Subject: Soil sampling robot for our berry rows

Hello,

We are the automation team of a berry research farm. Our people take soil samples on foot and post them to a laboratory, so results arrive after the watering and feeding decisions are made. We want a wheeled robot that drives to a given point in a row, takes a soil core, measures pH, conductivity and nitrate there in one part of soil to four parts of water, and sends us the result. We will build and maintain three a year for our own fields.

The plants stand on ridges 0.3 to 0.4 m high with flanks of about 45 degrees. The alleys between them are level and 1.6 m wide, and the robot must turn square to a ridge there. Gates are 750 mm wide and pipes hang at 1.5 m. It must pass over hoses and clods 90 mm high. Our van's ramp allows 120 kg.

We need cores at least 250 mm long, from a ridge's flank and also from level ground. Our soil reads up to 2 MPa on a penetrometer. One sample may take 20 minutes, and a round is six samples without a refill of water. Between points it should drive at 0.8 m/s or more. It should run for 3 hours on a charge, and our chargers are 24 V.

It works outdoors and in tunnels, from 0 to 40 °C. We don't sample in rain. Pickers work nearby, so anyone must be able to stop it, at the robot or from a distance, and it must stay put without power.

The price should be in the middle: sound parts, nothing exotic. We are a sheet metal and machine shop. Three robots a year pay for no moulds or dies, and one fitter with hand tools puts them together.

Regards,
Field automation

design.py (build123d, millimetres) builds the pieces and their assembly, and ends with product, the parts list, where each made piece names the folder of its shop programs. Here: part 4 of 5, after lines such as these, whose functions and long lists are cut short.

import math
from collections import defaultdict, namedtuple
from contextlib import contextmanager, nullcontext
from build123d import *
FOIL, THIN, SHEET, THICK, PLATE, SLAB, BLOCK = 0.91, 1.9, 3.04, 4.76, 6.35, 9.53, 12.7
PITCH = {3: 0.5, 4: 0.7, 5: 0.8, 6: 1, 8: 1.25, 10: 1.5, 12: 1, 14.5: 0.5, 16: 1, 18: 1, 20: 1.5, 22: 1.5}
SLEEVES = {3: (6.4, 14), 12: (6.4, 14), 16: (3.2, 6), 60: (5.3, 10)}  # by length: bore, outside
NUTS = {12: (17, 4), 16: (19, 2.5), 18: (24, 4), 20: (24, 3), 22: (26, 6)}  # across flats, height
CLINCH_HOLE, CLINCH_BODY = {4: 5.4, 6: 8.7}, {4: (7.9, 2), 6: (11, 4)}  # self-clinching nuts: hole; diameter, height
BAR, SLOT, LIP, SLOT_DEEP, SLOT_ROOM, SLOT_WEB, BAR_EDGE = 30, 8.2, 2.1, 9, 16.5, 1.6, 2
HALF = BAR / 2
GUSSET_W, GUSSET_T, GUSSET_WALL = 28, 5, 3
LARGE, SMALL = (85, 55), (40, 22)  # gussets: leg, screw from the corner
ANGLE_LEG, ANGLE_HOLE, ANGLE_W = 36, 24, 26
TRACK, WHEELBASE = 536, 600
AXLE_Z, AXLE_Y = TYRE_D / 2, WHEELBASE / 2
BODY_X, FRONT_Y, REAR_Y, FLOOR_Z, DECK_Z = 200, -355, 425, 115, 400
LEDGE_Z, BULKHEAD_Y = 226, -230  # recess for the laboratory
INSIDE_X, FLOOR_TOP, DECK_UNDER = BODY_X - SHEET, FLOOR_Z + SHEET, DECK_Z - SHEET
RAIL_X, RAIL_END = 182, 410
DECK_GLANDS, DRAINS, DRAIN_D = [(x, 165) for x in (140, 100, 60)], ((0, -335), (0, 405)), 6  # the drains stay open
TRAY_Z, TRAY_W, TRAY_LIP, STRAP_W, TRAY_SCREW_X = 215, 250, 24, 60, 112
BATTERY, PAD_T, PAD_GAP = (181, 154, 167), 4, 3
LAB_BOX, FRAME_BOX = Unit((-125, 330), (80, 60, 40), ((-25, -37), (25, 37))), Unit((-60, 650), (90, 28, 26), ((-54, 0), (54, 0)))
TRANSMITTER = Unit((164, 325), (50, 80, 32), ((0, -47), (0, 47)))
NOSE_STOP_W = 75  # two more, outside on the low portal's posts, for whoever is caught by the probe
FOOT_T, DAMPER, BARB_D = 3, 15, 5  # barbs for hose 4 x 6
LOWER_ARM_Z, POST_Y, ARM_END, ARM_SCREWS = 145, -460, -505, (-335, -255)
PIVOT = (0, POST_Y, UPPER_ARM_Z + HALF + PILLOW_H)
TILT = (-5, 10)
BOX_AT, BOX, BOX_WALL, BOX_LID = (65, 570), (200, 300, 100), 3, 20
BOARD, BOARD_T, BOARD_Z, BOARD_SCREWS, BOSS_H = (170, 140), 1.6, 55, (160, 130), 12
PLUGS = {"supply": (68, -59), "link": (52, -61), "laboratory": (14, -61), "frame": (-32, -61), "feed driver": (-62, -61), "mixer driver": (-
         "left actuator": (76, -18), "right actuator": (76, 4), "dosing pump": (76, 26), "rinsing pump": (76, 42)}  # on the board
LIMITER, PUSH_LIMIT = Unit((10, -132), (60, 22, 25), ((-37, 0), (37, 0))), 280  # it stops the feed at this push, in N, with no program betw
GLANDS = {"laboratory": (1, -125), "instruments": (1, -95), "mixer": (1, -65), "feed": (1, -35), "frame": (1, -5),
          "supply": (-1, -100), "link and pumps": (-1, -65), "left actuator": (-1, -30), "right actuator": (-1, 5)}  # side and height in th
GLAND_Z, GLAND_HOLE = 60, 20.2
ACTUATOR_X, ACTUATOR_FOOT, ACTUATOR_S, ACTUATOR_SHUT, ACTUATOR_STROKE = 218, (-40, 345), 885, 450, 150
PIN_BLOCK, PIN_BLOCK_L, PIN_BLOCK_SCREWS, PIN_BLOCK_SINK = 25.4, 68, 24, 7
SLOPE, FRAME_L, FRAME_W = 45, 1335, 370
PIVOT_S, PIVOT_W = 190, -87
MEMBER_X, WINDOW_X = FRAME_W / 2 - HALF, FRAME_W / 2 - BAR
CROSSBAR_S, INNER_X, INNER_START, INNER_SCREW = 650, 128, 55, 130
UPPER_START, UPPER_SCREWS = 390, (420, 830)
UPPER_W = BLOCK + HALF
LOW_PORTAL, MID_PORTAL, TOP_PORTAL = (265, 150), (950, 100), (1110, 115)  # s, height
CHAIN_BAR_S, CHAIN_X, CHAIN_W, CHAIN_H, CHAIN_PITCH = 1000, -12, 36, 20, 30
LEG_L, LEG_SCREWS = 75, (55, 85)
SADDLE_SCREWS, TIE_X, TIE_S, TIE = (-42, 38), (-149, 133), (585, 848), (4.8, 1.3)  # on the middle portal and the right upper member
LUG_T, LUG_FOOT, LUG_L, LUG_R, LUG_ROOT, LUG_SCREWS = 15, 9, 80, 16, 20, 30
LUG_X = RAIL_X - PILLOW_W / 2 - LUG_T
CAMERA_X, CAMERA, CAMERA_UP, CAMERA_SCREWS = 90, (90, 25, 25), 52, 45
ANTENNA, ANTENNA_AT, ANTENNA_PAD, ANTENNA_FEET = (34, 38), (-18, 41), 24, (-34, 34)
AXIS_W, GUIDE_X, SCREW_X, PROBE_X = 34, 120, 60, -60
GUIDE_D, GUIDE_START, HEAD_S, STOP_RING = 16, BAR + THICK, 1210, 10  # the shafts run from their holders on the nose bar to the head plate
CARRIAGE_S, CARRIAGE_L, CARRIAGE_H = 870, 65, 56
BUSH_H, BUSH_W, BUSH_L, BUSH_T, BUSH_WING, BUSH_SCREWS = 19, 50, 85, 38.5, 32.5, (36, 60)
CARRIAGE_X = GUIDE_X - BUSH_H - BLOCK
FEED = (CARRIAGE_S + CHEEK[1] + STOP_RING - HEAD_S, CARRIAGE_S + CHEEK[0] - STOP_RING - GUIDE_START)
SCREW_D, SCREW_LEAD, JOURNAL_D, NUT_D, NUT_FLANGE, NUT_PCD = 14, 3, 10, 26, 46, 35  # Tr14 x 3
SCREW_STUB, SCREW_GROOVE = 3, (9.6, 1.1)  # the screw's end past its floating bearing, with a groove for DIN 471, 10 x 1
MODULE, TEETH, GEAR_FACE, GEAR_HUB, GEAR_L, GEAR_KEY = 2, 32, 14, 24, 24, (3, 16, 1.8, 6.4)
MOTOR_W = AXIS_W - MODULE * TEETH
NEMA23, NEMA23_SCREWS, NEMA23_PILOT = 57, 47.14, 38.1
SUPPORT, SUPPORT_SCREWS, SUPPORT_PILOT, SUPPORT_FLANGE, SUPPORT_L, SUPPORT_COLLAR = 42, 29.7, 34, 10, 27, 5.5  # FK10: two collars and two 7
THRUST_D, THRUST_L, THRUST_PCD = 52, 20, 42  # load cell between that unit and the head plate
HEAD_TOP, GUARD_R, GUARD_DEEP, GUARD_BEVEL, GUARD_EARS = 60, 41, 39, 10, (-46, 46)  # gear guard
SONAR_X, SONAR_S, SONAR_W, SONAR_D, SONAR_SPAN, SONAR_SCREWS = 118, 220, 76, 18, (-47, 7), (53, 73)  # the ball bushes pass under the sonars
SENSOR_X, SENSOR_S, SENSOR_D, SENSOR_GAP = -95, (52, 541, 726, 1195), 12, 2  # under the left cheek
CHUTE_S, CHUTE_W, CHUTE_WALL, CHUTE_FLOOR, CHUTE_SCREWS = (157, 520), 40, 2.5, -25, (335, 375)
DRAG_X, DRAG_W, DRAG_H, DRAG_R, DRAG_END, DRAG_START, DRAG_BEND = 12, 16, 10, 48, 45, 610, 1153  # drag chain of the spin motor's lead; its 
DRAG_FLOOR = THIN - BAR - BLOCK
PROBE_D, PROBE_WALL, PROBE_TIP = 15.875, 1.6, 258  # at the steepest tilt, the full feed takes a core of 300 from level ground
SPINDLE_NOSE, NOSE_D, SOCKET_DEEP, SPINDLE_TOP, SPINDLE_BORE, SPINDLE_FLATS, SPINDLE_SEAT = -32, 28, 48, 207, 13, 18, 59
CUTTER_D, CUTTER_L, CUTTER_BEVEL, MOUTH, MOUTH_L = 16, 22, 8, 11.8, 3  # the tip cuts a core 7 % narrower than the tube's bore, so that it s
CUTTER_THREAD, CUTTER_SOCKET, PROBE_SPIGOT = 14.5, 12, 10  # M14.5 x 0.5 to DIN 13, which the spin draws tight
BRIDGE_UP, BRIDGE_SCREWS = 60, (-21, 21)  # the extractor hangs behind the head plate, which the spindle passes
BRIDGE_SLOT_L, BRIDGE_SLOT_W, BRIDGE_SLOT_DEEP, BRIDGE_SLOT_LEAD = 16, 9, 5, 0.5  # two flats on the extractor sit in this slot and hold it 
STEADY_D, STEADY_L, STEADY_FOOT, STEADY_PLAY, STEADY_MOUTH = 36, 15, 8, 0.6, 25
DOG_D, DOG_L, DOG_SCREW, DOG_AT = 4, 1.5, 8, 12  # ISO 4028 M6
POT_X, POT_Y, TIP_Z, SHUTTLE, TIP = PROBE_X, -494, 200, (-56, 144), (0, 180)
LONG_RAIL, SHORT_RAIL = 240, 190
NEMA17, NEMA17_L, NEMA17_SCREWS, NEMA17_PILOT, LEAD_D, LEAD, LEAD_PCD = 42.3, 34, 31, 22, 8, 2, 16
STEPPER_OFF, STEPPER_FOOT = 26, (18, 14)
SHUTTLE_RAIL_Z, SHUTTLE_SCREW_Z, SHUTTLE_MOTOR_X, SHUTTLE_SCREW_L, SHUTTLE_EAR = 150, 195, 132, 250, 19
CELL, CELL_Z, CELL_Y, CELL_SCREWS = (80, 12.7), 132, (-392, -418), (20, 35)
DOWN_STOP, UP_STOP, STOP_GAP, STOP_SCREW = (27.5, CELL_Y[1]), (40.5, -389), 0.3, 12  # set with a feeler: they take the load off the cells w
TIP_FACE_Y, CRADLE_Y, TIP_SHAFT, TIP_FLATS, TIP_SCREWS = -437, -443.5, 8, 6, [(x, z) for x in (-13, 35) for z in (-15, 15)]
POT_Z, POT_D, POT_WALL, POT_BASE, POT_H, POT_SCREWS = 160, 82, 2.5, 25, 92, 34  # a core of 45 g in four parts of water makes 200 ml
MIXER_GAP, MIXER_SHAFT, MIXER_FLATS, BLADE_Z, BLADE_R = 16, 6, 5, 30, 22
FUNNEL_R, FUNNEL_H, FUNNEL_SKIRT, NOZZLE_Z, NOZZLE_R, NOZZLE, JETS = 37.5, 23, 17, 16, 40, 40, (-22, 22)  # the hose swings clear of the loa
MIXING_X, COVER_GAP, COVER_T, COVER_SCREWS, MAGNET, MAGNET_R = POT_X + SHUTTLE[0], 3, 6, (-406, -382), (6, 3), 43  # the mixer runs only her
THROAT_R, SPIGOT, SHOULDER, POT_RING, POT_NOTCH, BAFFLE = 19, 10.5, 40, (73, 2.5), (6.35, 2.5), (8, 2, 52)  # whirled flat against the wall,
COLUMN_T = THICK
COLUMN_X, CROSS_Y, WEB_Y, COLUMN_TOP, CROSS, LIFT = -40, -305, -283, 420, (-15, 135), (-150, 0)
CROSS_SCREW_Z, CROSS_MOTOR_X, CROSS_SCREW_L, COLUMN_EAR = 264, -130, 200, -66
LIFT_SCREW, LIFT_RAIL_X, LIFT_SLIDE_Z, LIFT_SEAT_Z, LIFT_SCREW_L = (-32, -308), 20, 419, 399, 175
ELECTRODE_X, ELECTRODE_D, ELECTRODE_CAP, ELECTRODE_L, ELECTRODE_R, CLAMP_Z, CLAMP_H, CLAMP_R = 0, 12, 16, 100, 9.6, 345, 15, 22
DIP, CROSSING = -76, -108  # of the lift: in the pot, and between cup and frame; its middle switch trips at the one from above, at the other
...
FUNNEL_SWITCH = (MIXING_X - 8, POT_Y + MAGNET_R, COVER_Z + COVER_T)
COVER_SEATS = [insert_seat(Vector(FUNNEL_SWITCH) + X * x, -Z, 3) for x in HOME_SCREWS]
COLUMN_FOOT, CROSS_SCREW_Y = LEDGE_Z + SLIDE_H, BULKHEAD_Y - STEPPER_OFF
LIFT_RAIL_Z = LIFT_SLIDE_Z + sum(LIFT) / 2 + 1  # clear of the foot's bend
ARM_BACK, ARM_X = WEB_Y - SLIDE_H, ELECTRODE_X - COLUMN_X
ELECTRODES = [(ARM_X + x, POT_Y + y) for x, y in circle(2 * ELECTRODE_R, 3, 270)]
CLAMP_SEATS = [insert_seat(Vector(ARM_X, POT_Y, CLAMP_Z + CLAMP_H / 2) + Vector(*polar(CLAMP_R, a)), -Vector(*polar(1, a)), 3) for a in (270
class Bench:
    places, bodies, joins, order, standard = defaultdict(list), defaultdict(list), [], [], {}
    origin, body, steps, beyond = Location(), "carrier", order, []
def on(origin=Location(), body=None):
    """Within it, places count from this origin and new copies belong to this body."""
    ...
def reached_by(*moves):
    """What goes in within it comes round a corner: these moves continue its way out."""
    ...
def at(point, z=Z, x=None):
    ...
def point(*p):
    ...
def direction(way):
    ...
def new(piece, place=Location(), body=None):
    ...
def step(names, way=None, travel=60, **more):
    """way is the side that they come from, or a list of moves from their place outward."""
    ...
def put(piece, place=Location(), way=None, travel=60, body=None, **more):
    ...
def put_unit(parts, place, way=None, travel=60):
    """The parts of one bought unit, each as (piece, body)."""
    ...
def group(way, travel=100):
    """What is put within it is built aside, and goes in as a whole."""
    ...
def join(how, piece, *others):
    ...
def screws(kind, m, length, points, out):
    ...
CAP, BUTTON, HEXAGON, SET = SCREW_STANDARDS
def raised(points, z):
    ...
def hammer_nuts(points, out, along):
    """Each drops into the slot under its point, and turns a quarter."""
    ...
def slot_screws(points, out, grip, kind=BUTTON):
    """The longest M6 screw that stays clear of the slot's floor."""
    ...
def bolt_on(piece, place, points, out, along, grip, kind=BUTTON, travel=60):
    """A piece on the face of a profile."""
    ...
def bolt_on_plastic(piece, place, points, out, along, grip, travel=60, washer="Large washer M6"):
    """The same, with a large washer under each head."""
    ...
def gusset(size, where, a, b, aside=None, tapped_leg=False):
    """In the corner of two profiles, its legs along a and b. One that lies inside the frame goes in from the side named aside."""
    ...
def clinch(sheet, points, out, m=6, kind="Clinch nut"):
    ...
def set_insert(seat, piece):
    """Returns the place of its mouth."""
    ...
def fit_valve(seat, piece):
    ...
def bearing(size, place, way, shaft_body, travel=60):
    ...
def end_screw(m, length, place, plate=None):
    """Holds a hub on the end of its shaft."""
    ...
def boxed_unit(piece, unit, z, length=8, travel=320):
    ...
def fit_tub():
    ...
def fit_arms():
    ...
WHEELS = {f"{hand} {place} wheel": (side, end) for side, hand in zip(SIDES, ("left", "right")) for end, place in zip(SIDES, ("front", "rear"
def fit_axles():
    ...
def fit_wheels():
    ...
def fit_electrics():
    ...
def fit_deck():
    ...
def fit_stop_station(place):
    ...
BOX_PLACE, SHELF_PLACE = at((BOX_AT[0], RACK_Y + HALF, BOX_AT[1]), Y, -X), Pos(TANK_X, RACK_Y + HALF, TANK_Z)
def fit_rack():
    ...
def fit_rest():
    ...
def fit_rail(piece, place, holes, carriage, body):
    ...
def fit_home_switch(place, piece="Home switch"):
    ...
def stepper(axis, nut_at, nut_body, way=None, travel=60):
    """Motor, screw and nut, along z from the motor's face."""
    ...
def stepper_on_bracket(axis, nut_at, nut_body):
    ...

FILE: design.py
def stepper_feet():
    screws(BUTTON, 4, 8, [(SHEET - STEPPER_OFF, side * STEPPER_FOOT[1], STEPPER_FOOT[0]) for side in SIDES], X)


SHUTTLE_DRIVE, CROSS_DRIVE = at((SHUTTLE_MOTOR_X, SHUTTLE_SCREW_Y, SHUTTLE_SCREW_Z), -X, -Y), at((CROSS_MOTOR_X, CROSS_SCREW_Y, CROSS_SCREW_Z), X, -Y)
POT_PLACE = Pos(0, POT_Y, POT_Z)


def fit_pot():
    with group(Z, 60):
        pot = put("Pot")
        join("press", put("Mixer seal", at((0, 0, SEAL_Z + 7), -Z), -Z), pot)
        with group(-Z, 60):  # the shaft stands on the anvil and takes its bearings by their inner rings; greased, it then passes the seal from behind
            shaft = put("Mixer shaft", body="mixer")
            outer, inner = zip(*(bearing("626", Pos(0, 0, k * MIXER_BEARING), Z, "mixer") for k in (0, 1)))
            join("press", shaft, *inner)  # a light press: the rings' bores run up to 0.008 small
        join("press", pot, *outer)  # by a sleeve on the outer rings, with the pot's rim on the anvil
        with on(body="mixer"):
            join("press", put("Mixer V-ring", Pos(0, 0, POT_BASE), Z, 90), shaft)
            put("Blade", Pos(0, 0, BLADE_Z), Z, 90)
            end_screw(3, 6, Pos(0, 0, BLADE_Z + FOIL))
        with on(Pos(0, 0, POT_H)), group(Z, 80):
            funnel = put("Funnel")
            put("Funnel seal", Pos(0, 0, sum(SPIGOT_GROOVE) / 2), -Z)
            fit_valve(NOZZLE_SEAT, funnel)
            join("glue", put("Magnet", Pos(0, MAGNET_R, FUNNEL_H - MAGNET[1]), Z, 10), funnel)
        join("snap", funnel, pot)
    step([new("Sleeve 16", Pos(x, y, MIXER_FACE)) for x, y in POT_HOLES], -Z)
    put_unit([("Mixer motor", None), ("Mixer motor shaft", "mixer")], Pos(0, 0, MIXER_FACE), -Z)
    screws(CAP, 3, 30, raised(POT_HOLES, MIXER_FACE - 3), -Z)
    with on(body="mixer"):
        screws(SET, 3, 3, [MIXER_SET["at"]], X)


def fit_shuttle():
    fit_rail("Long rail", at((SHUTTLE_RAIL_X, FRONT_Y, SHUTTLE_RAIL_Z), -Y, X), SHUTTLE_SCREWS, POT_X - SHUTTLE_RAIL_X, "shuttle")
    fit_home_switch(at((SHUTTLE_HOME[0], FRONT_Y, SHUTTLE_HOME[1]), -Y, X))
    with on(Pos(POT_X, 0), "shuttle"):
        with group(-Y):
            slider = put("Shuttle slider")
            for seat in STOP_SEATS:
                set_insert(seat, slider)
            screws(SET, 4, STOP_SCREW, [(*DOWN_STOP, CELL_Z - STOP_GAP - STOP_SCREW)], -Z)
            screws(SET, 4, STOP_SCREW, [(*UP_STOP, CELL_TOP + SHEET + STOP_GAP + STOP_SCREW)], Z)
        screws(CAP, 3, 10, [(x, SLIDER_Y - NUT_SEAT, SHUTTLE_RAIL_Z + z) for x, z in SLIDE_HOLES], -Y)
    with on(SHUTTLE_DRIVE):
        nut_at = SHUTTLE_MOTOR_X - POT_X - SHUTTLE_EAR - NUT_SEAT
        with group(-Z, 330):
            stepper_on_bracket("Shuttle", nut_at, "shuttle")
        stepper_feet()
        with on(body="shuttle"):
            screws(CAP, 3, 10, raised(LEAD_NUT_HOLES, nut_at + NUT_SEAT), Z)
    with on(Pos(POT_X, 0), "shuttle"):
        with group(-Y, 150):
            put("Tip bracket")
            step([new("Load cell", Pos(0, y, CELL_Z)) for y in CELL_Y], -Z)
            screws(CAP, 4, 12, [(x, y, CELL_TOP + SHEET) for x in CELL_SCREWS for y in CELL_Y], Z)
            with on(at((0, TIP_FACE_Y, TIP_Z), -Y, X)):
                put_unit([("Tip motor", None), ("Tip motor shaft", "pot")], Location(), -Z)
                screws(BUTTON, 4, 8, raised(TIP_SCREWS, SHEET), Z)
            with on(body="pot"):
                put("Cradle", POT_PLACE, -Y)
                end_screw(4, 8, at((0, CRADLE_Y - THICK, TIP_Z), -Y))
                with on(POT_PLACE):
                    fit_pot()
        screws(CAP, 4, 20, [(-x, y, CELL_Z - SHELF_T) for x in CELL_SCREWS for y in CELL_Y], -Z)


def fit_electrode_stage():
    fit_rail("Short rail", Pos(CROSS_RAIL_X, CROSS_Y, LEDGE_Z), CROSS_SCREWS, COLUMN_X - CROSS_RAIL_X, "column")
    fit_home_switch(Pos(*CROSS_HOME, LEDGE_Z))
    nut_at = COLUMN_X + COLUMN_EAR - CROSS_MOTOR_X
    with group(Z, 200):
        with on(CROSS_DRIVE):
            stepper_on_bracket("Cross", nut_at, "column")
        put("Column", Pos(COLUMN_X, 0), X, 200, "column")
        with on(CROSS_DRIVE, "column"):
            screws(CAP, 3, 8, raised(LEAD_NUT_HOLES, nut_at + COLUMN_T), Z)
    with on(CROSS_DRIVE):
        stepper_feet()
    with on(at((0, BULKHEAD_Y, 0), -Y, X)), reached_by(X * -25, Y * 120):
        boxed_unit("Laboratory terminal box", LAB_BOX, 0, travel=5)
    with on(at((0, BULKHEAD_Y, 0), -Y, X)):
        boxed_unit("Electrode transmitter", TRANSMITTER, 0, travel=160)
    with on(Pos(COLUMN_X, 0), "column"):
        screws(CAP, 3, 8, [(x, CROSS_Y + y, COLUMN_FOOT + COLUMN_T) for x, y in SLIDE_HOLES], Z)
        fit_rail("Short rail", at((LIFT_RAIL_X, WEB_Y, LIFT_RAIL_Z), -Y, Z), LIFT_SCREWS, LIFT_SLIDE_Z - LIFT_RAIL_Z, "electrode arm")
        for height in LIFT_SWITCHES:
            fit_home_switch(at((LIFT_HOME[0], WEB_Y, height), -Y, -Z))
        with on(body="electrode arm"):
            arm = put("Electrode arm", way=-Y)
            screws(CAP, 3, 10, [(LIFT_RAIL_X + x, ARM_BACK - NUT_SEAT, LIFT_SLIDE_Z + z) for z, x in SLIDE_HOLES], -Y)
            step([new("Electrode", Pos(x, y, CLAMP_Z + CLAMP_H)) for x, y in ELECTRODES], Z, 100)
            for seat in CLAMP_SEATS:
                with on(set_insert(seat, arm)):
                    screws(SET, 3, 6, [(0, 0, ELECTRODE_R + ELECTRODE_D / 2 + 6 - CLAMP_R)], Z)
        with on(at((*LIFT_SCREW, COLUMN_TOP), -Z, Y)):
            nut_at = COLUMN_TOP - LIFT_SEAT_Z - NUT_SEAT
            stepper("Lift", nut_at, "electrode arm", -Z, 200)
            screws(BUTTON, 3, 10, raised(NEMA17_HOLES, COLUMN_T), Z)
            with on(body="electrode arm"):
                screws(CAP, 3, 10, raised(LEAD_NUT_HOLES, nut_at + NUT_SEAT), Z)


def fit_cup():
    bolt_on_plastic("Storage cup", Pos(CUP_X, POT_Y), [(RAIL_X - HALF, POST_Y, z) for z in CUP_SCREWS], -X, Z, GUSSET_T, travel=30)


def fit_cover():
    bolt_on_plastic("Mixing cover", Location(), [(-RAIL_X, y, COVER_FOOT) for y in COVER_SCREWS], Z, Y, GUSSET_T)
    for seat in COVER_SEATS:
        set_insert(seat, "Mixing cover-1")
    fit_home_switch(Pos(FUNNEL_SWITCH), "Funnel switch")


# ---- Sloping frame: X across, S uphill, W up from its top face
S, W = Y, Z
FRAME = Pos(PIVOT) * Rot(SLOPE, 0, 0) * Pos(0, -PIVOT_S, -PIVOT_W)
CARRIAGE_PLACE, HEAD_PLACE = at((0, CARRIAGE_S, AXIS_W), S, X), at((0, HEAD_S + BLOCK, 0), -S, X)
CAMERA_PLACE, ANTENNA_PLACE = Pos(CAMERA_X, *LOW_PORTAL) * Rot(-SLOPE, 0, 0), Pos(CHAIN_X, *TOP_PORTAL)

def fit_ladder():
    put("Crossbar", at((-WINDOW_X, CROSSBAR_S, -HALF), X, S))
    step([new("Inner member", at((side * INNER_X, INNER_START, -HALF), S, X * -side)) for side in SIDES], -S)
    screws(CAP, 8, 40, [(side * INNER_X, CROSSBAR_S + HALF - SLOT_DEEP, -HALF) for side in SIDES], S)
    for side in SIDES:
        out, tie = X * side, Vector(side * WINDOW_X, INNER_SCREW, -HALF)
        put("Sleeve 12", at(tie, -out), out)
        with group(out):
            put("Main member", at((side * MEMBER_X, 0, -HALF), S, out))
            hammer_nuts([tie], -out, S)
        with reached_by(out * -10, W * 60):
            screws(CAP, 6, 40, [(side * (INNER_X - HALF + SLOT_DEEP), INNER_SCREW, -HALF)], -out)
        gusset(LARGE, (side * WINDOW_X, CROSSBAR_S + HALF, -HALF), -out, S, -W)
        bolt_on("Pivot lug", at((side * LUG_X, PIVOT_S, PIVOT_W), X * side, S * side), [(side * MEMBER_X, PIVOT_S + end * LUG_SCREWS, -BAR) for end in SIDES], -W, S, LUG_FOOT, CAP)


def fit_top_bar():
    put("Mitred bar", at((-MEMBER_X, FRAME_L - HALF, -HALF), X, S), S)
    for side in SIDES:
        gusset(LARGE, (side * WINDOW_X, FRAME_L - BAR, -HALF), X * -side, -S, -W)


def portal_posts(piece, s, toward):
    for side in SIDES:
        put(piece, at((side * MEMBER_X, s, 0), W, X * side), W)
        gusset(LARGE, Vector(side * MEMBER_X, s, 0) + toward * HALF, toward, W)


def portal_bar(s, height):
    """The bar gets its two angles on the bench."""
    corners = [(Vector(side * WINDOW_X, s, height - BAR), X * -side) for side in SIDES]
    for where, inward in corners:
        hammer_nuts([where - W * ANGLE_HOLE], inward, W)
    with group(W):
        put("Mitred bar", at((-MEMBER_X, s, height - HALF), X, W))
        for where, inward in corners:
            bolt_on("Corner angle", at(where, -W, inward), [where + inward * ANGLE_HOLE], -W, X, SHEET)
    for where, inward in corners:
        slot_screws([where - W * ANGLE_HOLE], inward, SHEET)


def fit_barrel(parts, d, place, grip):
    """A sensor between two nuts; z = 0 is the face that it looks away from."""
    with on(place):
        with group(Z, 70):
            put_unit([(piece, None) for piece in parts], Location())
            put(f"Sensor nut M{d}", way=Z, travel=40)
        put(f"Sensor nut M{d}", at((0, 0, -grip), -Z, X), -Z, 50)


def fit_drag_chain_end(screw):
    put("Drag chain end", way=Z, travel=30)
    screws(BUTTON, 4, screw, [(0, DRAG_SCREW, DRAG_WALL)], Z)


def fit_carriage():
    carriage = put("Carriage")
    with on(Pos(PROBE_X, 0)):
        with group(-Z, 220):
            put("Spindle", body="spindle")
            low = bearing("6004", Location(), Z, "spindle", 220)
            put("Spindle spacer", Pos(0, 0, BEARING_W), Z, 220, "spindle")
            high = bearing("6004", Pos(0, 0, SPINDLE_SEAT - BEARING_W), Z, "spindle", 180)
            put("Shaft circlip", Pos(0, 0, SPINDLE_SEAT), Z, 160, "spindle")
        join("press", carriage, low[0], high[0])
        put("Bearing cap", Pos(0, 0, -THICK), -Z)
        screws(CAP, 4, 12, raised(CAP_HOLES, -THICK), -Z)
        put_unit([("Spin motor", None), ("Spin motor shaft", "spindle")], Pos(0, 0, CARRIAGE_L), Z, 160)
        screws(CAP, 4, 12, raised(CAP_HOLES, CARRIAGE_L + 5), Z)
        with on(body="spindle"):
            for piece in ("Probe", "Probe tip"):
                put(piece, at((0, 0, PROBE_TIP - CARRIAGE_S), Z, Y), -Z)
            for tap in SPINDLE_HOLES:
                inward = Vector(tap["along"])
                put("Dog screw", at(Vector(tap["at"]) + inward * (NOSE_D - PROBE_D) / 2, -inward), -inward, 12)
    with on(at((DRAG_X, DRAG_SEAT, CARRIAGE_L - DRAG_END), -Y, X)):
        fit_drag_chain_end(8)
    for side in SIDES:
        with on(at((side * CARRIAGE_X, 0, 0), X * side, Y * side)):
            put("Carriage cheek", way=Z)
            screws(CAP, 5, 16, raised(CHEEK_SCREWS, BLOCK - CHEEK_SINK[1]), Z)
            for middle in BUSH_AT:
                with on(Pos(0, middle, BLOCK)):
                    put("Ball bush", way=Z)
                    screws(CAP, 4, 40, raised(grid(*BUSH_SCREWS), BUSH_WING), Z)
        with on(Pos(side * GUIDE_X, 0, GUIDE_START - CARRIAGE_S), "frame"):
            join("press", put("Guide shaft", way=-Z, travel=400), put("Stop ring", way=-Z), put("Stop ring", Pos(0, 0, GUIDE_L - STOP_RING), Z))


def fit_guides():
    put("Head plate", HEAD_PLACE, W)
    for side in SIDES:
        gusset(SMALL, (side * MEMBER_X, HEAD_S, 0), -S, W, tapped_leg=True)
    portal_posts("Low portal post", LOW_PORTAL[0], S)
    with group(W, 180), on(CARRIAGE_PLACE, "carriage"):
        fit_carriage()
    screws(CAP, 8, 30, [(side * GUIDE_X, HEAD_S + BLOCK, AXIS_W) for side in SIDES], S)
    with on(at((PROBE_X, HEAD_S + BLOCK, AXIS_W), S, X)):
        step([new(f"Sleeve {BRIDGE_UP}", Pos(x, 0)) for x in BRIDGE_SCREWS], Z)
        with group(Z, EXTRACTOR_L):
            put("Extractor bridge", Pos(0, 0, BRIDGE_UP))
            put("Extractor", at((0, 0, BRIDGE_UP + BRIDGE_SLOT_DEEP - EXTRACTOR_L), Z, Y), -Z)
            screws(CAP, 6, 16, [(0, 0, BRIDGE_UP + SLAB)], Z)
        screws(CAP, 5, 80, [(x, 0, BRIDGE_UP + SLAB) for x in BRIDGE_SCREWS], Z)
    for side, piece in zip(SIDES, ("Left sonar bracket", "Right sonar bracket")):
        bolt_on(piece, Pos(side * WINDOW_X, SONAR_S), [(side * WINDOW_X, LOW_PORTAL[0], w) for w in SONAR_SCREWS], X * -side, W, THICK)
        fit_barrel(("Sonar", "Sonar face"), SONAR_D, at((side * SONAR_X, SONAR_S, SONAR_W), -S, X), THICK)


def fit_gear():
    put("Gear key", Pos(JOURNAL_D / 2 - GEAR_KEY[2], 0, GEAR_AT + GEAR_L / 2), X, 20)
    put("Feed gear", Pos(0, 0, GEAR_AT), Z, 30)
    end_screw(4, 12, Pos(0, 0, GEAR_AT + GEAR_L), "Gear end plate")


def fit_feed():
    with on(at((SCREW_X, HEAD_S, AXIS_W), S, X)):
        put("Thrust cell", way=-Z, travel=30)
        screws(CAP, 4, 20, raised(THRUST_SCREWS, BLOCK), Z)
        put_unit([("Screw support", None), ("Screw support rings", "feed screw")], Pos(0, 0, -THRUST_L), -Z, 50)
        screws(CAP, 4, 16, raised(grid(SUPPORT_SCREWS, SUPPORT_SCREWS), SUPPORT_AT), -Z)
        step([new("Feed screw", body="feed screw"), new("Feed nut", Pos(0, 0, CARRIAGE_S - HEAD_S), "carriage")], -Z, FRAME_L)
        with on(body="carriage"):
            screws(CAP, 5, 20, raised(circle(NUT_PCD), CARRIAGE_S - HEAD_S - 10), -Z)
        with on(body="feed screw"):
            put("Feed spacer", Pos(0, 0, SUPPORT_AT + SUPPORT_L), Z)
            fit_gear()
        join("press", bearing("6800", Pos(0, 0, SCREW_FOOT + SCREW_STUB), -Z, "feed screw", 20)[1], "Feed screw-1")
        put("Screw circlip", at((0, 0, SCREW_FOOT + SCREW_STUB), -Z), -Z, 20, "feed screw")
    with on(at((SCREW_X, HEAD_S, MOTOR_W), S, X)):
        step([new("Feed motor"), new("Feed motor shaft", Rot(0, 0, 180 / TEETH), "feed motor")], [Z * -46, Y * 100])
        screws(CAP, 5, 20, raised(grid(NEMA23_SCREWS, NEMA23_SCREWS), BLOCK), Z)
        with on(Rot(0, 0, 180 / TEETH), "feed motor"):
            fit_gear()
    with on(HEAD_PLACE * Pos(SCREW_X, 0)):
        put("Gear guard", way=-Z)
        screws(CAP, 4, 12, [(x, GUARD_SCREW_W, -3) for x in GUARD_EARS], -Z)


def fit_nose():
    with group(-S):
        put("Nose bar", at((-WINDOW_X, HALF, -HALF), X, S))
        with on(at((SCREW_X, BAR, AXIS_W), S, X)):
            bolt_on("Screw foot", at((0, 0, SLAB), -Z, X), [(x, -w) for x, w in FOOT_BLOCK_SCREWS], Z, X, SLAB)
        with on(at((PROBE_X, BAR, AXIS_W), S, -X)):
            bolt_on_plastic("Probe steady", Location(), raised(FOOT_BLOCK_SCREWS, 0), Z, X, STEADY_FOOT)
        for side in SIDES:
            with on(at((side * GUIDE_X, BAR, AXIS_W), S, -X)):
                bolt_on("Shaft holder", Location(), raised(FOOT_BLOCK_SCREWS, 0), Z, X, THICK)
    for side in SIDES:
        edge = side * FRAME_W / 2
        holes = [(edge - side * x, s, 0) for x, s in CORNER_HOLES]
        hammer_nuts(holes[::2], W, X)
        hammer_nuts(holes[1::2], W, S)
        put("Corner plate", at((edge, 0, 0), W, X if side < 0 else S), W)
        slot_screws(holes, W, SHEET)
        bar = [(edge - side * FOOT_BAR_SCREW, 0, -HALF)]
        hammer_nuts(bar, -S, X)
        with group(-S):
            put("Nose leg", at((side * MEMBER_X, HALF, -BAR), -W, X))
            bolt_on("Foot plate", at((edge, -SHEET / 2, 0), S * -side, X * -side), [(side * MEMBER_X, 0, -y) for y in LEG_SCREWS], -S, W, SHEET)
        screws(BUTTON, 8, 20, [(side * MEMBER_X, -SHEET, -HALF)], -S)
        slot_screws(bar, -S, SHEET)
    screws(BUTTON, 8, 20, [(side * GUIDE_X, BAR, AXIS_W) for side in SIDES], -S)


def stand_off(piece, place, points, out):
    """A profile on two spacers, screwed through its counterbores."""
    hammer_nuts(points, out, S)
    step([new("Member spacer", at(p, out, X)) for p in points], out)
    put(piece, place, out)
    screws(CAP, 6, 40, [Vector(p) + out * (BLOCK + BAR - SLOT_DEEP) for p in points], out)


def fit_chain_tray():
    stand_off("Cross tie", at((-FRAME_W / 2, CHAIN_BAR_S, CHAIN_UNDER + HALF), X, -W), [(side * MEMBER_X, CHAIN_BAR_S, -BAR) for side in SIDES], -W)
    end, ear = [(DRAG_X + DRAG_TAB, CROSSBAR_S + HALF, -HALF)], [(DRAG_X + DRAG_EAR, CHAIN_BAR_S, DRAG_FLOOR - THIN)]
    hammer_nuts(end, S, X)
    hammer_nuts(ear, W, X)
    with group([S * 65, W * 100]), on(Pos(DRAG_X, 0)):
        clinch(put("Chain tray"), [(0, DRAG_START + DRAG_SCREW, DRAG_FLOOR - THIN)], -W, 4)
        with on(Pos(0, DRAG_START, DRAG_FLOOR)):
            fit_drag_chain_end(6)
    slot_screws(end, S, THIN)
    slot_screws(ear, W, THIN)


def fit_portals():
    portal_bar(*LOW_PORTAL)
    portal_posts("Top portal post", TOP_PORTAL[0], -S)
    portal_bar(*TOP_PORTAL)
    s, height = MID_PORTAL
    for side in SIDES:
        x = side * MEMBER_X
        stand_off("Upper member", at((x, UPPER_START, UPPER_W), S, W), [(x, along, 0) for along in UPPER_SCREWS], W)
        with on(at((side * FRAME_W / 2, ACTUATOR_S, UPPER_W), X * side, S)):
            hammer_nuts([(a, b, 0) for a, b, _ in PIN_BLOCK_HOLES], Z, X)
            put("Actuator block", way=Z)
            screws(CAP, 6, 25, [(a, b, z - PIN_BLOCK_SINK) for a, b, z in PIN_BLOCK_HOLES], Z)
        hammer_nuts([(x, s, BLOCK + BAR)], W, S)
        put("Middle portal post", Pos(x, s, BLOCK + BAR), W)
        gusset(SMALL, (x, s - HALF, BLOCK + BAR), -S, W)
    put("Cross tie", at((-FRAME_W / 2, s, height - HALF), X, W), W)
    screws(CAP, 6, 55, [(side * MEMBER_X, s, height - SLOT_DEEP) for side in SIDES], W)


def fit_frame_fittings():
    bolt_on_plastic("Chain saddle", Pos(0, *MID_PORTAL), [(x, *MID_PORTAL) for x in SADDLE_SCREWS], W, X, GUSSET_T)
    for x in TIE_X:
        join("tie", put("Cable tie", at((x, MID_PORTAL[0], MID_PORTAL[1] - HALF), X, W), in_place="tied"), "Cross tie-2")
    for s in TIE_S:
        join("tie", put("Cable tie", at((MEMBER_X, s, UPPER_W), S, W), in_place="tied"), "Upper member-2")
    ends = [(Vector(CHAIN_X, *LOW_PORTAL), W), (Vector(CHAIN_X, CHAIN_BAR_S, CHAIN_UNDER), -W)]
    for end, out in ends:
        hammer_nuts([end], out, X)
    put("Cable chain", Pos(CHAIN_X, 0), in_place="wound")  # its links are laid round the top bar and over the portals
    for end, out in ends:
        slot_screws([end], out, 3)
    with on(ANTENNA_PLACE):
        bolt_on_plastic("Antenna mount", Location(), [(x, 0, 0) for x in ANTENNA_FEET], W, X, GUSSET_T)
        with on(set_insert(ANTENNA_SEAT, "Antenna mount-1")):
            put("Antenna", way=Z, travel=10)
    bolt_on_plastic("Camera mount", CAMERA_PLACE, [(CAMERA_X + x, *LOW_PORTAL) for x in CAMERA_FEET], W, X, GUSSET_T)
    with on(CAMERA_PLACE):
        put("Camera", way=-Y)
        screws(CAP, 3, 8, [Vector(tap["at"]) + Y * 4 for tap in CAMERA_TAPS], Y)
    for side in SIDES:
        fit_stop_station(at((side * FRAME_W / 2, LOW_PORTAL[0], NOSE_STOP_W), X * side, S))
    bolt_on_plastic("Chute", Pos(PROBE_X, 0), [(-INNER_X, s, -BAR) for s in CHUTE_SCREWS], -W, S, GUSSET_T, 120)
    with on(Pos(PROBE_X, 0)):
        fit_valve(FLUSH_SEAT, "Chute-1")
    x, s = FRAME_BOX.at
    bolt_on("Frame terminal box", at((x, s, -BAR), -W, X), [(x + a, s, -BAR) for a, _ in FRAME_BOX.screws], -W, X, FOOT_T)
    for s in SENSOR_S:
        bolt_on("Sensor bracket", Pos(-MEMBER_X, s, -BAR - SHEET), [(-MEMBER_X, s, -BAR)], -W, S, SHEET)
        fit_barrel(("Stroke sensor",), SENSOR_D, at((SENSOR_X, s, -BAR), W, S), SHEET)


ACTUATOR_TOP = turn_about_pivot(ACTUATOR_S - PIVOT_S, UPPER_W - PIVOT_W, SLOPE)
ACTUATOR_LINE = Vector(0, *ACTUATOR_FOOT) - Vector(0, *ACTUATOR_TOP)
HANDS = dict(zip(SIDES, ("left", "right")))


def fit_actuators():
    for side, hand in HANDS.items():
        out, top = X * side, Vector(side * (FRAME_W / 2 + PIN_BLOCK), *ACTUATOR_TOP)
        put("Pivot screw", at((side * (LUG_X + LUG_T), *PIVOT[1:]), out), out, body="frame")
        step([new(piece, at((side * ACTUATOR_X, *end), ACTUATOR_LINE, -X), f"{hand} {piece.lower()}") for piece, end in (("Actuator case", ACTUATOR_TOP), ("Actuator rod", ACTUATOR_FOOT))], out)
        put("Actuator pin", at(top, out), out, body="frame")
        put("Actuator pin", at((side * (BODY_X + SLAB), *ACTUATOR_FOOT), out), out)


def assemble():
    fit_tub()
    fit_electrode_stage()
    fit_shuttle()
    fit_arms()
    fit_cup()
    fit_cover()
    fit_axles()
    fit_electrics()
    fit_deck()
    fit_rack()
    fit_rest()
    fit_wheels()
    with on(FRAME, "frame"), group(W, 300):
        fit_ladder()
        fit_chain_tray()
        fit_guides()
        fit_feed()
        fit_top_bar()
        fit_nose()
        fit_portals()
        fit_frame_fittings()
    fit_actuators()


def copies(piece, shape):
    return [place * shape for place in Bench.places[piece]]


# ======== What each piece is
ALLOY, SHEET_ALLOY, PROFILE, STAINLESS, STEEL = "aluminium 6061-T6", "aluminium 5052-H32", "aluminium 6063-T6", "stainless steel 304", "steel C45"
OLIVE, BLACK, BLUE, BRIGHT, DARK, ANODISED = "#3c3d33 paint", "#1c1e21 paint", "#1c4fa0 paint", "aluminium", "#202226 plastic", "#1c1e21 anodised"
MADE = {
    (SHEET_ALLOY, OLIVE): ("Belly pan", "Bulkhead", "Left side panel", "Right side panel", "Deck", "Hatch", "Pump hatch"),
    (SHEET_ALLOY, BLACK): ("Mudguard", "Bumper", "Skid guard", "Chain tray", "Tank shelf", "Corner plate", "Foot plate", "Column", "Cradle", "Tip bracket", "Stepper bracket"),
    (SHEET_ALLOY, BLUE): ("Rest plate",),
    (SHEET_ALLOY, BRIGHT): ("Motor bracket", "Battery tray", "Battery strap", "Corner angle", "Shaft holder", "Left sonar bracket", "Right sonar bracket", "Sensor bracket"),
    (ALLOY, BRIGHT): ("Bearing housing", "Hub", "Axle spacer", "Spindle spacer", "Pivot lug", "Member spacer", "Screw foot", "Jack block"),
    (ALLOY, ANODISED): ("Carriage", "Carriage cheek", "Bearing cap", "Head plate", "Extractor bridge", "Actuator pad", "Actuator block"),
    (PROFILE, BRIGHT): tuple(name for name in MEMBERS if not name.startswith(("Rack", "Antenna", "Nose leg"))),
    (PROFILE, ANODISED): ("Rack post", "Rack bar", "Antenna mast", "Nose leg"),
    (STEEL, "blackened steel"): ("Front axle", "Rear axle", "Feed gear"),
    (STAINLESS, "stainless steel"): ("Spindle", "Probe", "Extractor", "Blade", "Axle end plate", "Gear end plate", "Nut ring", "Feed spacer"),
    ("stainless steel 420", "stainless steel"): ("Mixer shaft", "Probe tip"),
    ("foam", "black rubber"): ("Deck gasket", "Hatch gasket"),
    ("acetal (POM)", DARK): ("Pot",),
    ("PA12", DARK): ("Gear guard", "Camera mount", "Chain saddle", "Probe steady", "Shuttle slider", "Electrode arm", "Funnel", "Storage cup", "Mixing cover"),
    ("PA12", "#c4c4bc plastic"): ("Antenna mount",),
    ("PA12", "#4e1616 plastic"): ("Chute",),
    ("FR4", "green"): ("Module board",),
}


def thread(m, start, end, male=False):
    return {"male": male, "d": m, "pitch": PITCH[m], "from": list(start), "to": list(end)}


def taps(holes):
    return [thread(h["tap"], h["at"], Vector(h["at"]) + Vector(h["along"]) * h["tap_depth"]) for h in holes]


def stud(m, a, b):
    return [thread(m, (0, 0, a), (0, 0, b), True)]


def bore_thread(m, a, b):
    return [thread(m, (0, 0, a), (0, 0, b))]


MADE_THREADS = {"Probe": stud(CUTTER_THREAD, PROBE_START, CUTTER_L - 1), "Probe tip": taps([CUTTER_TAP])}


def bought(name, material, finish, grams, threads=(), **more):
    return {"bought": name, "material": material, "finish": finish, "grams": grams, **({"threads": threads} if threads else {}), **more}


def unit(name, **parts):
    """A bought unit in several parts; an underscore stands for a space."""
    return {piece.replace("_", " "): bought(name, *part) for piece, part in parts.items()}


def lead_screw_unit(axis, length):
    name = f"lead screw stepper motor NEMA 17, 34 long, 24 V 1.2 A, 0.28 N m, screw Tr8 x 2 of {length} with flange nut"
    return unit(name, **{f"{axis} motor": ("steel", BLACK, 215, taps(STEPPER_TAPS)), f"{axis} screw": ("stainless steel", "stainless steel", round(0.32 * length)), f"{axis} nut": ("brass", "brass", 12, taps(LEAD_NUT_TAPS))})


def rail_unit(piece, length):
    name = f"profile rail and carriage miniature 12, standard, {length} long, 2.84 kN"
    return unit(name, **{piece: ("steel", "steel", round(0.65 * length)), f"{piece} carriage": ("steel", "steel", 34, taps(SLIDE_TAPS))})


ZINC, BLACKENED, RUBBER, PLASTIC, METAL = ("mild steel", "zinc steel"), ("steel", "blackened steel"), ("rubber", "black rubber"), ("ABS", DARK), ("aluminium", BRIGHT)
BOUGHT = {
    "Hammer nut": bought("hammer nut for profile 30, slot 8, M6, steel", *ZINC, 3.2, bore_thread(6, 1.6, -4.2)),
    **{f"Clinch nut M{m}": {"bought": f"CLINCH M{m}"} for m in CLINCH_HOLE},
    "Blind nut M4": bought("self-clinching blind nut M4, closed end, for a 5.4 hole", *ZINC, 2.5, bore_thread(4, -0.9, 7.5)),
    "Dog screw": bought(f"set screw with short dog point, ISO 4028 M6 x {DOG_SCREW}, nylon patch", STAINLESS, "stainless steel", 1.1, stud(6, 0, DOG_SCREW - DOG_L)),
    "Cable tie": bought("cable tie 4.8 x 200", "PA6", "white plastic", 1, flexible=True),
    "Lock nut M4": {"bought": "ISO10511 M4"},
    **{f"Insert M{m}": {"bought": f"INSERT M{m}x{m + 1}"} for m in (3, 4, 5)},
    "Magnet": {"bought": f"MAGNET {MAGNET[0]}x{MAGNET[1]}"},
    **{f"Bearing {size} {ring} ring": {"bought": f"BEARING {size}"} for size in ("6004", "626") for ring in ("outer", "inner")},
    **unit("sealed deep groove ball bearing 6800 2RS, 10 x 19 x 5", Bearing_6800_outer_ring=("steel", "steel", 3.5), Bearing_6800_inner_ring=("steel", "steel", 2)),
    **{f"Large washer M{m}": bought(f"large or penny washer {name}, stainless", STAINLESS, "stainless steel", grams) for m, name, grams in ((3, "ISO7093 M3, 9 x 0.8", 0.3), (4, "ISO7093 M4, 12 x 1", 0.8), (6, "ISO7093 M6, 18 x 1.6", 2.8))},
    "Sealing washer": bought("sealing washer 6.4 x 18, stainless with a bonded EPDM face", STAINLESS, "stainless steel", 2.4),
    **{f"Sleeve {length}": bought(f"plain spacer sleeve, bore {bore}, outside {d}, {length} long", *METAL, round(length * (d * d - bore * bore) / 470, 1)) for length, (bore, d) in SLEEVES.items()},
    **{f"{kind} nut M{m}": bought(f"thin fine nut M{m} x {PITCH[m]}, {NUTS[m][0]} across", "brass", "nickel", grams, bore_thread(m, 0, NUTS[m][1])) for kind, m, grams in (("Sensor", 12, 4.6), ("Sensor", 18, 8.3), ("Panel", 16, 2.8), ("Panel", 20, 4.7), ("Panel", 22, 10.6))},
    "Large gusset": bought("die-cast corner bracket 85 x 85 x 28 for profile 30", *METAL, 113),
    "Large gusset cap": bought("snap cover for corner bracket 85", "PA6", DARK, 6),
    "Small gusset": bought("die-cast corner bracket 40 x 40 x 28 for profile 30", *METAL, 37),
    "Small gusset cap": bought("snap cover for corner bracket 40", "PA6", DARK, 3),
    "Bore circlip": bought("bore circlip DIN 472 42 x 1.75, groove 44.5 x 1.85", "spring steel", "blackened spring steel", 5.4, flexible=True),
    "Shaft circlip": bought("shaft circlip DIN 471 20 x 1.2, groove 19 x 1.3", "spring steel", "blackened spring steel", 1.3, flexible=True),
    "Screw circlip": bought("shaft circlip DIN 471 10 x 1, groove 9.6 x 1.1", "spring steel", "blackened spring steel", 0.3, flexible=True),
    "Axle seal": bought("rotary shaft seal 25 x 42 x 7, type A, nbr", "rubber NBR", "black rubber", 10),
    "Mixer seal": bought("rotary shaft seal 6 x 16 x 7, type A, nbr", "rubber NBR", "black rubber", 2),
    "Mixer V-ring": bought("V-ring V-6A for a 6 mm shaft, nbr", "rubber NBR", "black rubber", 0.2),
    "Funnel seal": {"bought": f"ORING {POT_RING[0]}x{POT_RING[1]}", "material": "rubber NBR"},
    "Axle key": bought("feather key 6 x 6 x 25, round ends, to DIN 6885", STEEL, "steel", 7),
    "Gear key": bought("feather key 3 x 3 x 16, round ends, to DIN 6885", STEEL, "steel", 1),
    "Pivot screw": bought("shoulder screw 12 x 20, M10, ISO 7379, 12.9", *BLACKENED, 42, stud(10, 0, -16)),
    "Actuator pin": bought("shoulder screw 10 x 16, M8, ISO 7379, 12.9", *BLACKENED, 23, stud(8, 0, -13)),
    "Pulley": bought("timing pulley HTD 8M, 30 teeth, 30 mm belt, bore 20 with keyway", *METAL, 420),
    "Plain pulley": bought("timing pulley HTD 8M, 30 teeth, 30 mm belt, no flanges, bore 20 with keyway", *METAL, 390),
    "Drive belt": bought("timing belt HTD 8M, 30 wide, endless, 1440 long, 180 teeth", *RUBBER, 250),
    **unit("right-angle dc gear motor 24 V 350 W, 50:1, 58 rpm, 35 N m, hollow shaft 20, with 1 N m spring brake and encoder", Drive_motor=("aluminium", BLACK, 4700, taps(GEARBOX_TAPS)), Drive_motor_shaft=("steel", "steel", 290)),
    **unit("pneumatic wheel 13 x 5.00-6, chevron tread, steel rim, 4 holes on 64, 130 kg", Rim=("mild steel", BLACK, 1300), Tyre=(*RUBBER, 2100)),
    "Battery": bought("sealed lead-acid battery 24 V 20 Ah, with handle", *PLASTIC, 12000),
    "Terminal boot": bought("rubber boot for a battery terminal 12", *RUBBER, 3),
    "Battery pad": bought(f"self-adhesive EPDM foam strip 18 x {PAD_T}, {STRAP_W} long", "foam", "black rubber", 1),
    "Motor controller": bought("dual dc motor controller 24 V, 2 x 30 A, with encoder inputs and brake outputs", *METAL, 450),
    "Contactor": bought("contactor 24 V coil, 80 A, with mirror contact", *PLASTIC, 190),
    "Fuse block": bought("blade fuse block with minus bar, 60 A main and 6 separate ways, 32 V", *PLASTIC, 160),
    "Converter": bought("dc converter 24 V to 12 V, 10 A", *METAL, 150),
    "Battery guard": bought("solid-state battery switch 24 V 65 A with remote input and low-voltage cut-off at 21 V", *PLASTIC, 200),
    "Safety relay": bought("safety relay 24 V, two channels, monitored manual reset, 2 NO 6 A and a signal contact", *PLASTIC, 210),
    "Stop receiver": bought("radio stop receiver 868 MHz, 24 V, two safety contacts that open on loss of signal, sold with its hand transmitter for stop and drive", *PLASTIC, 120),
    "Computer": bought("fanless edge computer 12 V 30 W with satellite receiver, LTE and Wi-Fi, each on a socket for an outside antenna", *METAL, 900),
    "Damper": bought("rubber buffer mount 15 x 15 M4, two studs 10 mm", *RUBBER, 8, stud(4, 0, -10) + stud(4, DAMPER, DAMPER + 10)),
    **unit("emergency stop button, 22 mm neck, mushroom 40, 2 NC, 24 V 6 A", Stop_button=("PA6", "yellow plastic", 45, stud(22, 0, -14)), Stop_button_head=("PA6", "red plastic", 12)),
    **unit("emergency stop station IP66, mushroom 40, 2 NC, 24 V 6 A", Stop_station=("PC", "yellow plastic", 170), Stop_station_head=("PA6", "red plastic", 12)),
    "Reset button": bought("flush push button, 22 mm neck, 1 NO, 24 V 6 A, IP66", "PA6", "blue plastic", 35, stud(22, 0, -14)),
    "Vent plug": bought("membrane vent plug, 20 mm fine thread, IP67", "PA6", DARK, 6, stud(20, 0, -14)),
    **unit("key switch, 22 mm neck, 1 NO, 24 V 6 A", Key_switch=("zinc", "chrome", 60, stud(22, 0, -14)), Switch_key=("brass", "nickel", 8)),
    "Charging socket": bought("round panel socket, 16 mm neck, 2 poles, 24 V 7 A", "zinc", "nickel", 14, stud(16, 0, -14)),
    "Data socket": bought("round Ethernet panel socket, 16 mm neck, 8 poles, IP67, with cap", "zinc", "nickel", 16, stud(16, 0, -14)),
    "Dosing pump": bought("peristaltic dosing pump 24 V 12 W, 500 ml/min", *PLASTIC, 260),
    "Rinsing pump": bought("diaphragm water pump 24 V 12 W, 2 l/min", *PLASTIC, 240),
    "Antenna": bought("helical satellite antenna, 34 mm, M5 stud, 5 V, IP67", "ASA", "white plastic", 28, stud(5, 0, -5)),
    "Radio antenna": bought("combined antenna for LTE, Wi-Fi and 868 MHz, 80 mm, M8 stud, IP67, with three leads", *PLASTIC, 130, stud(8, 0, -16)),
    **unit("ABS enclosure 300 x 200 x 100, IP65, with mounting bosses", Control_box=(*PLASTIC, 450, taps(BOX_TAPS))),
    "Control box lid": bought("lid for ABS enclosure 300 x 200, with seal", *PLASTIC, 245),
    "Cable gland": bought("cable gland, 20 mm fine thread, with sealing ring and an insert for up to four cables", "PA6", DARK, 10, stud(20, 0, -8)),
    "Feed driver": bought("stepper driver 24 V 4.2 A, with a limit input for each direction", "aluminium", BLACK, 230),
    "Thrust limiter": bought(f"limit value relay 24 V, 0 to 10 V in, one contact that opens at the set value or without power, set to a push of {PUSH_LIMIT} N", *PLASTIC, 40),
    "Mixer driver": bought("brushless motor controller 24 V 10 A with an enable input, which brakes when it opens", *PLASTIC, 30),
    "Tank": bought("water tank 2 l with vented cap, two barbs and brass inserts", "HDPE", "#1878a8 plastic", 580, taps(TANK_TAPS)),
    "Buffer": bought("rubber stop buffer 25 x 20, stud M6 cut to 7", *RUBBER, 18, stud(6, 0, -7)),
    **unit("miniature pillow block KP001, shaft 12", Pillow_block=("zinc", "zinc", 55), Pillow_block_insert=("steel", "steel", 25)),
    **unit("self-locking electric linear actuator 24 V 3 A, 1500 N, 6 mm/s, 150 stroke, 450 shut, with potentiometer", Actuator_case=("aluminium", "#2a2b28 paint", 1250), Actuator_rod=("aluminium", "#2a2b28 paint", 300)),
    "Guide shaft": bought(f"hardened and ground linear shaft 16 h6, {GUIDE_L:.1f} long, both ends tapped M8", "steel", "chrome", 1830, taps(GUIDE_TAPS)),
    "Ball bush": bought("housed linear ball bush 16, long, block 50 x 85 x 38.5, 1230 N", *METAL, 400),
    "Stop ring": bought(f"rubber stop sleeve, bore 15.5, outside 28, {STOP_RING} long", *RUBBER, 5),

    "Thrust cell": bought("through-hole load cell, 2 kN push and pull, with amplifier, 24 V, 0 to 10 V out, IP67", *METAL, 110, taps(THRUST_TAPS)),
    **unit("fixed support unit FK10 with two angular contact bearings", Screw_support=(*BLACKENED, 190), Screw_support_rings=("steel", "steel", 30)),
    **unit("lead screw Tr14 x 3, 1221 long, ends machined, with bronze flange nut", Feed_screw=("steel", "blackened steel", 1200, taps([SHAFT_END])), Feed_nut=("bronze", "bronze", 215)),
    **unit("stepper motor NEMA 23, 24 V 3 A, 1.8 N m, with planetary gearbox 6:1", Feed_motor=("steel", BLACK, 1750, taps(REDUCER_TAPS)), Feed_motor_shaft=("steel", "steel", 60, taps([SHAFT_END]))),
    **unit("worm gear motor 24 V 60 W, 50:1, 40 rpm, 6 N m, hollow shaft with flats", Spin_motor=("aluminium", BLACK, 720), Spin_motor_shaft=("steel", "steel", 70)),
    **unit("ultrasonic distance sensor M18, 24 V, 0 to 10 V out", Sonar=("brass", "nickel", 45, stud(18, *SONAR_SPAN)), Sonar_face=("PA6", "#c8b020 plastic", 3)),
    "Stroke sensor": bought("inductive sensor M12, 4 mm on all metals, 24 V, NPN", "brass", "nickel", 25, stud(12, *SENSOR_SPAN)),
    "Camera": bought("depth camera 90 x 25 x 25, USB, 5 V 2 W", *METAL, 72, taps(CAMERA_TAPS)),
    "Cable chain": bought("cable chain 36 x 20 outside, radius 35, 1.6 m, with end brackets", "PA6", "#26282b plastic", 560),
    "Drag chain end": bought("end bracket and half of the links of a drag chain 16 x 10 outside, radius 48, 0.67 m", "PA6", DARK, 35),
    **rail_unit("Long rail", LONG_RAIL), **rail_unit("Short rail", SHORT_RAIL),
    **lead_screw_unit("Shuttle", SHUTTLE_SCREW_L), **lead_screw_unit("Cross", CROSS_SCREW_L), **lead_screw_unit("Lift", LIFT_SCREW_L),
    "Laboratory terminal box": bought("terminal block 24 V 8 A, 40 ways, in a box 80 x 60 x 40, IP65, with plugs", *PLASTIC, 110),
    "Electrode transmitter": bought("isolated three-channel transmitter for pH, nitrate and conductivity, 0.1 mV, BNC, RS-485, 24 V, IP65", *PLASTIC, 140),
    "Frame terminal box": bought("terminal block 24 V 4 A, 16 ways, in a box 90 x 28 x 26, IP67, with plugs", *PLASTIC, 70),
    "Home switch": bought("flat inductive sensor 28 x 10 x 8, side sensing, 4 mm, 24 V, NPN", *PLASTIC, 8),
    "Funnel switch": bought("flat reed switch 28 x 10 x 8, 1 NO, closes within 15 mm of a magnet 6 x 3, 24 V 0.5 A, IP67", *PLASTIC, 8),
    "Load cell": bought("bar load cell 80 x 12.7 x 12.7, 10 kg, 5 V", *METAL, 28, taps(CELL_TAPS)),
    **unit("self-locking worm gear motor 24 V 15 W, 8 rpm, 3.5 N m, shaft 8 with flats, with absolute angle sensor on the output", Tip_motor=("zinc", BLACK, 385, taps(TIP_TAPS)), Tip_motor_shaft=("steel", "steel", 15, taps([TIP_END]))),
    **unit("brushless motor 24 V 80 W, 6000 rpm, 36 mm, shaft 4", Mixer_motor=("aluminium", BLACK, 110), Mixer_motor_shaft=("steel", "steel", 3)),
    "Check valve": bought("spring check valve for water, opens at 0.2 bar, M5 thread and barb 5", STAINLESS, "stainless steel", 6, stud(5, 0, -4)),
    "Electrode": bought("measuring electrode 12 x 100, cap 16, coaxial lead (pH, conductivity or nitrate)", "PC", DARK, 25),
}


# ======== Axes
def joint(name, kind, base, moves, where, axis, span=None, **more):
    return {"name": name, "type": kind, "on": base, "moves": moves, "at": point(where), "axis": direction(axis), **({"range": list(span)} if span else {}), **more}


def joints():
    found = [joint(wheel, "hinge", "carrier", wheel, (side * TRACK / 2, end * AXLE_Y, AXLE_Z), X) for wheel, (side, end) in WHEELS.items()]
    found.append(joint("tilt", "hinge", "carrier", "frame", PIVOT, X, TILT))
    out = ACTUATOR_LINE.length - ACTUATOR_SHUT
    for side, hand in HANDS.items():
        top = (side * ACTUATOR_X, *ACTUATOR_TOP)
        found += [joint(f"{hand} actuator swing", "hinge", "frame", f"{hand} actuator case", top, X),
                  joint(f"{hand} actuator stroke", "slide", f"{hand} actuator case", f"{hand} actuator rod", top, ACTUATOR_LINE.normalized(), (round(-out, 1), round(ACTUATOR_STROKE - out, 1)))]
    with on(FRAME):
        found += [joint("feed", "slide", "frame", "carriage", (0, CARRIAGE_S, AXIS_W), -S, FEED, after=PARKED),
                  joint("feed screw", "hinge", "frame", "feed screw", (SCREW_X, HEAD_S, AXIS_W), S),
                  joint("feed motor", "hinge", "frame", "feed motor", (SCREW_X, HEAD_S, MOTOR_W), S),
                  joint("spin", "hinge", "carriage", "spindle", (PROBE_X, CARRIAGE_S, AXIS_W), S)]
    return found + [
        joint("shuttle", "slide", "carrier", "shuttle", (POT_X, FRONT_Y, SHUTTLE_RAIL_Z), X, SHUTTLE),
        joint("shuttle screw", "hinge", "carrier", "shuttle screw", SHUTTLE_DRIVE.position, -X),
        joint("tip", "hinge", "shuttle", "pot", (POT_X, TIP_FACE_Y, TIP_Z), -Y, TIP, after=DUMP),
        joint("mixer", "hinge", "pot", "mixer", (POT_X, POT_Y, POT_Z), Z),
        joint("cross", "slide", "carrier", "column", (COLUMN_X, CROSS_Y, LEDGE_Z), X, CROSS, after={"lift": CROSSING, "shuttle": -40}),
        joint("cross screw", "hinge", "carrier", "cross screw", CROSS_DRIVE.position, -X),
        joint("lift", "slide", "column", "electrode arm", (COLUMN_X + LIFT_RAIL_X, WEB_Y, LIFT_SLIDE_Z), Z, LIFT, after={"shuttle": -40}),
        joint("lift screw", "hinge", "column", "lift screw", (COLUMN_X + LIFT_SCREW[0], LIFT_SCREW[1], COLUMN_TOP), -Z)]


def couples():
    found = [{"follows": f"{hand} front wheel", "drive": f"{hand} rear wheel", "between": [f"Pulley-{k + 1}", f"Plain pulley-{k + 1}"], "belt": f"Drive belt-{k + 1}"} for k, hand in enumerate(HANDS.values())]
    for axis, lead in (("Feed", SCREW_LEAD), ("Shuttle", LEAD), ("Cross", LEAD), ("Lift", LEAD)):
        found.append({"follows": f"{axis.lower()} screw", "drive": axis.lower(), "ratio": 360 / lead, "between": [f"{axis} screw-1", f"{axis} nut-1"], "unit": True})
    return found + [{"follows": "feed motor", "drive": "feed screw", "ratio": -1, "between": ["Feed gear-2", "Feed gear-1"]}]


def drive(name, fixed, moving, rated, peak, speed, copy=1, **more):
    return {"joint": name, "by": [f"{fixed}-{copy}", f"{moving}-{copy}"], "rated": rated, "peak": peak, "speed": speed, **more}


DRIVES = [*(drive(f"{hand} rear wheel", "Drive motor", "Drive motor shaft", 35, 70, 348, k, brake=True) for k, hand in enumerate(HANDS.values(), 1)),
          drive("tilt", "Actuator case", "Actuator rod", 1200, 1200, 0.8),
          # The full force only pulls, to strip the core within the frame. The robot has no anchors: the thrust limiter ends every push at PUSH_LIMIT,
          # before the nose lifts, and the controller ends a pull out of the ground at 550 N. The probe spins as it goes in, which takes the skin friction off the feed
          drive("feed", "Feed motor", "Feed motor shaft", 720, 1500, 3),
          drive("spin", "Spin motor", "Spin motor shaft", 6, 7.5, 240),  # the controller limits its current to 3.2 A
          drive("tip", "Tip motor", "Tip motor shaft", 3.5, 7, 48),
          drive("mixer", "Mixer motor", "Mixer motor shaft", 0.1, 0.2, 36000),
          *(drive(axis.lower(), f"{axis} motor", f"{axis} screw", 100, 200, 20) for axis in ("Shuttle", "Cross", "Lift"))]
STRIP_FROM = 130  # of the feed: the probe is drawn in so far at its own tilt, and the frame comes down on its buffers before the extractor meets the core
SHOW = [{"move": {"roll": 300, "shuttle": -40}, "seconds": 0.6},
        {"move": {"lift": CROSSING}, "seconds": 0.2},
        {"move": {"cross": PARKED["cross"]}, "seconds": 0.2},
        {"move": {"lift": PARKED["lift"]}, "seconds": 0.2},
        {"move": {"tilt": TILT[1], "shuttle": 0}, "seconds": 0.4},
        {"move": {"feed": FEED[1], "spin": 720}, "seconds": 1.1},
        {"move": {"feed": STRIP_FROM, "spin": 1440}, "seconds": 0.7},
        {"move": {"tilt": TILT[0]}, "seconds": 0.3},
        {"move": {"feed": FEED[0], "spin": 1800}, "seconds": 0.4},
        {"move": {"tilt": 0, "shuttle": SHUTTLE[0]}, "seconds": 0.3},
        {"move": {"mixer": 1440, "lift": CROSSING}, "seconds": 0.3},
        {"move": {"cross": 0}, "seconds": 0.2},
        {"move": {"lift": 0}, "seconds": 0.2},
        {"move": {"shuttle": DUMP["shuttle"]}, "seconds": 0.3},
        {"move": {"lift": DIP}, "seconds": 0.3},
        {"move": {"lift": 0}, "seconds": 0.3},
        {"move": {"cross": DUMP["cross"]}, "seconds": 0.2},
        {"move": {"tip": TIP[1]}, "seconds": 0.4},
        {"move": {"tip": 0}, "seconds": 0.3}]


# ======== Cables and hoses
LEAD_BLACK, LEAD_RED, LEAD_GREY, LEAD_BLUE, HOSE = "black rubber", "#8a1a18 plastic", "#55585c plastic", "#38a0dc plastic", "#d8e4e8 plastic"


def cable(d, finish, *route):
    """From corner to corner, with rounded bends. A name changes the body, and a place the origin of what follows."""
    body, origin, corners = "carrier", Location(), []
    for item in route:
        if isinstance(item, str):
            body = item
        elif isinstance(item, Location):
            origin = item
        else:
            corners.append((body, (origin * Pos(*item[:3])).position, item[3] if len(item) > 3 else 4 * d))
    runs = [b[1] - a[1] for a, b in zip(corners, corners[1:])]
    ways = [run.normalized() for run in runs]
    through = [(*corners[0][:2], ways[0])]
    for k, (body, p, radius) in enumerate(corners[1:-1]):
        room = [runs[j].length * (0.98 if j in (0, len(runs) - 1) else 0.49) for j in (k, k + 1)]
        cut = min(radius * math.tan(math.radians(ways[k].get_angle(ways[k + 1])) / 2), *room)
        through += [(body, p - ways[k] * cut, ways[k]), (body, p + ways[k + 1] * cut, ways[k + 1])] if cut > 0.1 else [(body, p, ways[k])]
    through.append((*corners[-1][:2], ways[-1]))
    return {"d": d, "finish": finish, "through": [[body, [round(c, 2) for c in p], [round(c, 4) for c in way]] for body, p, way in through]}


def top_of(unit, x, y, base=FLOOR_TOP):
    return unit.at[0] + x, unit.at[1] + y, base + unit.size[2]


def over(a, b, z):
    """Up from a, across at this height, and down to b."""
    return [a, (*a[:2], z), (*b[:2], z), b]


def down_to(end, z):
    return [(*end[:2], z), end]


def plug(name):
    return PLUGS[name][0], BOARD_Z + PLUGS[name][1], BOX_WALL + BOSS_H + BOARD_T


def out_of_box(start, gland, level, out, up=0, back=0):
    """From inside the control box, across it at this level and through a gland, to a corner out from its wall; up and back shift it within the gland."""
    side, y = GLANDS[gland]
    y, z = y + up, GLAND_Z + back
    return [BOX_PLACE, start, (*start[:2], level), (side * 62, y, z), (side * (BOX[0] / 2 + out), y, z), Location()]


def gland_z(gland):
    return BOX_AT[1] + GLANDS[gland][1]


def through_deck(gland, shift, above, below, back=0):
    x, y = DECK_GLANDS[gland]
    return [(x + shift, y + back, above), (x + shift, y + back, below)]
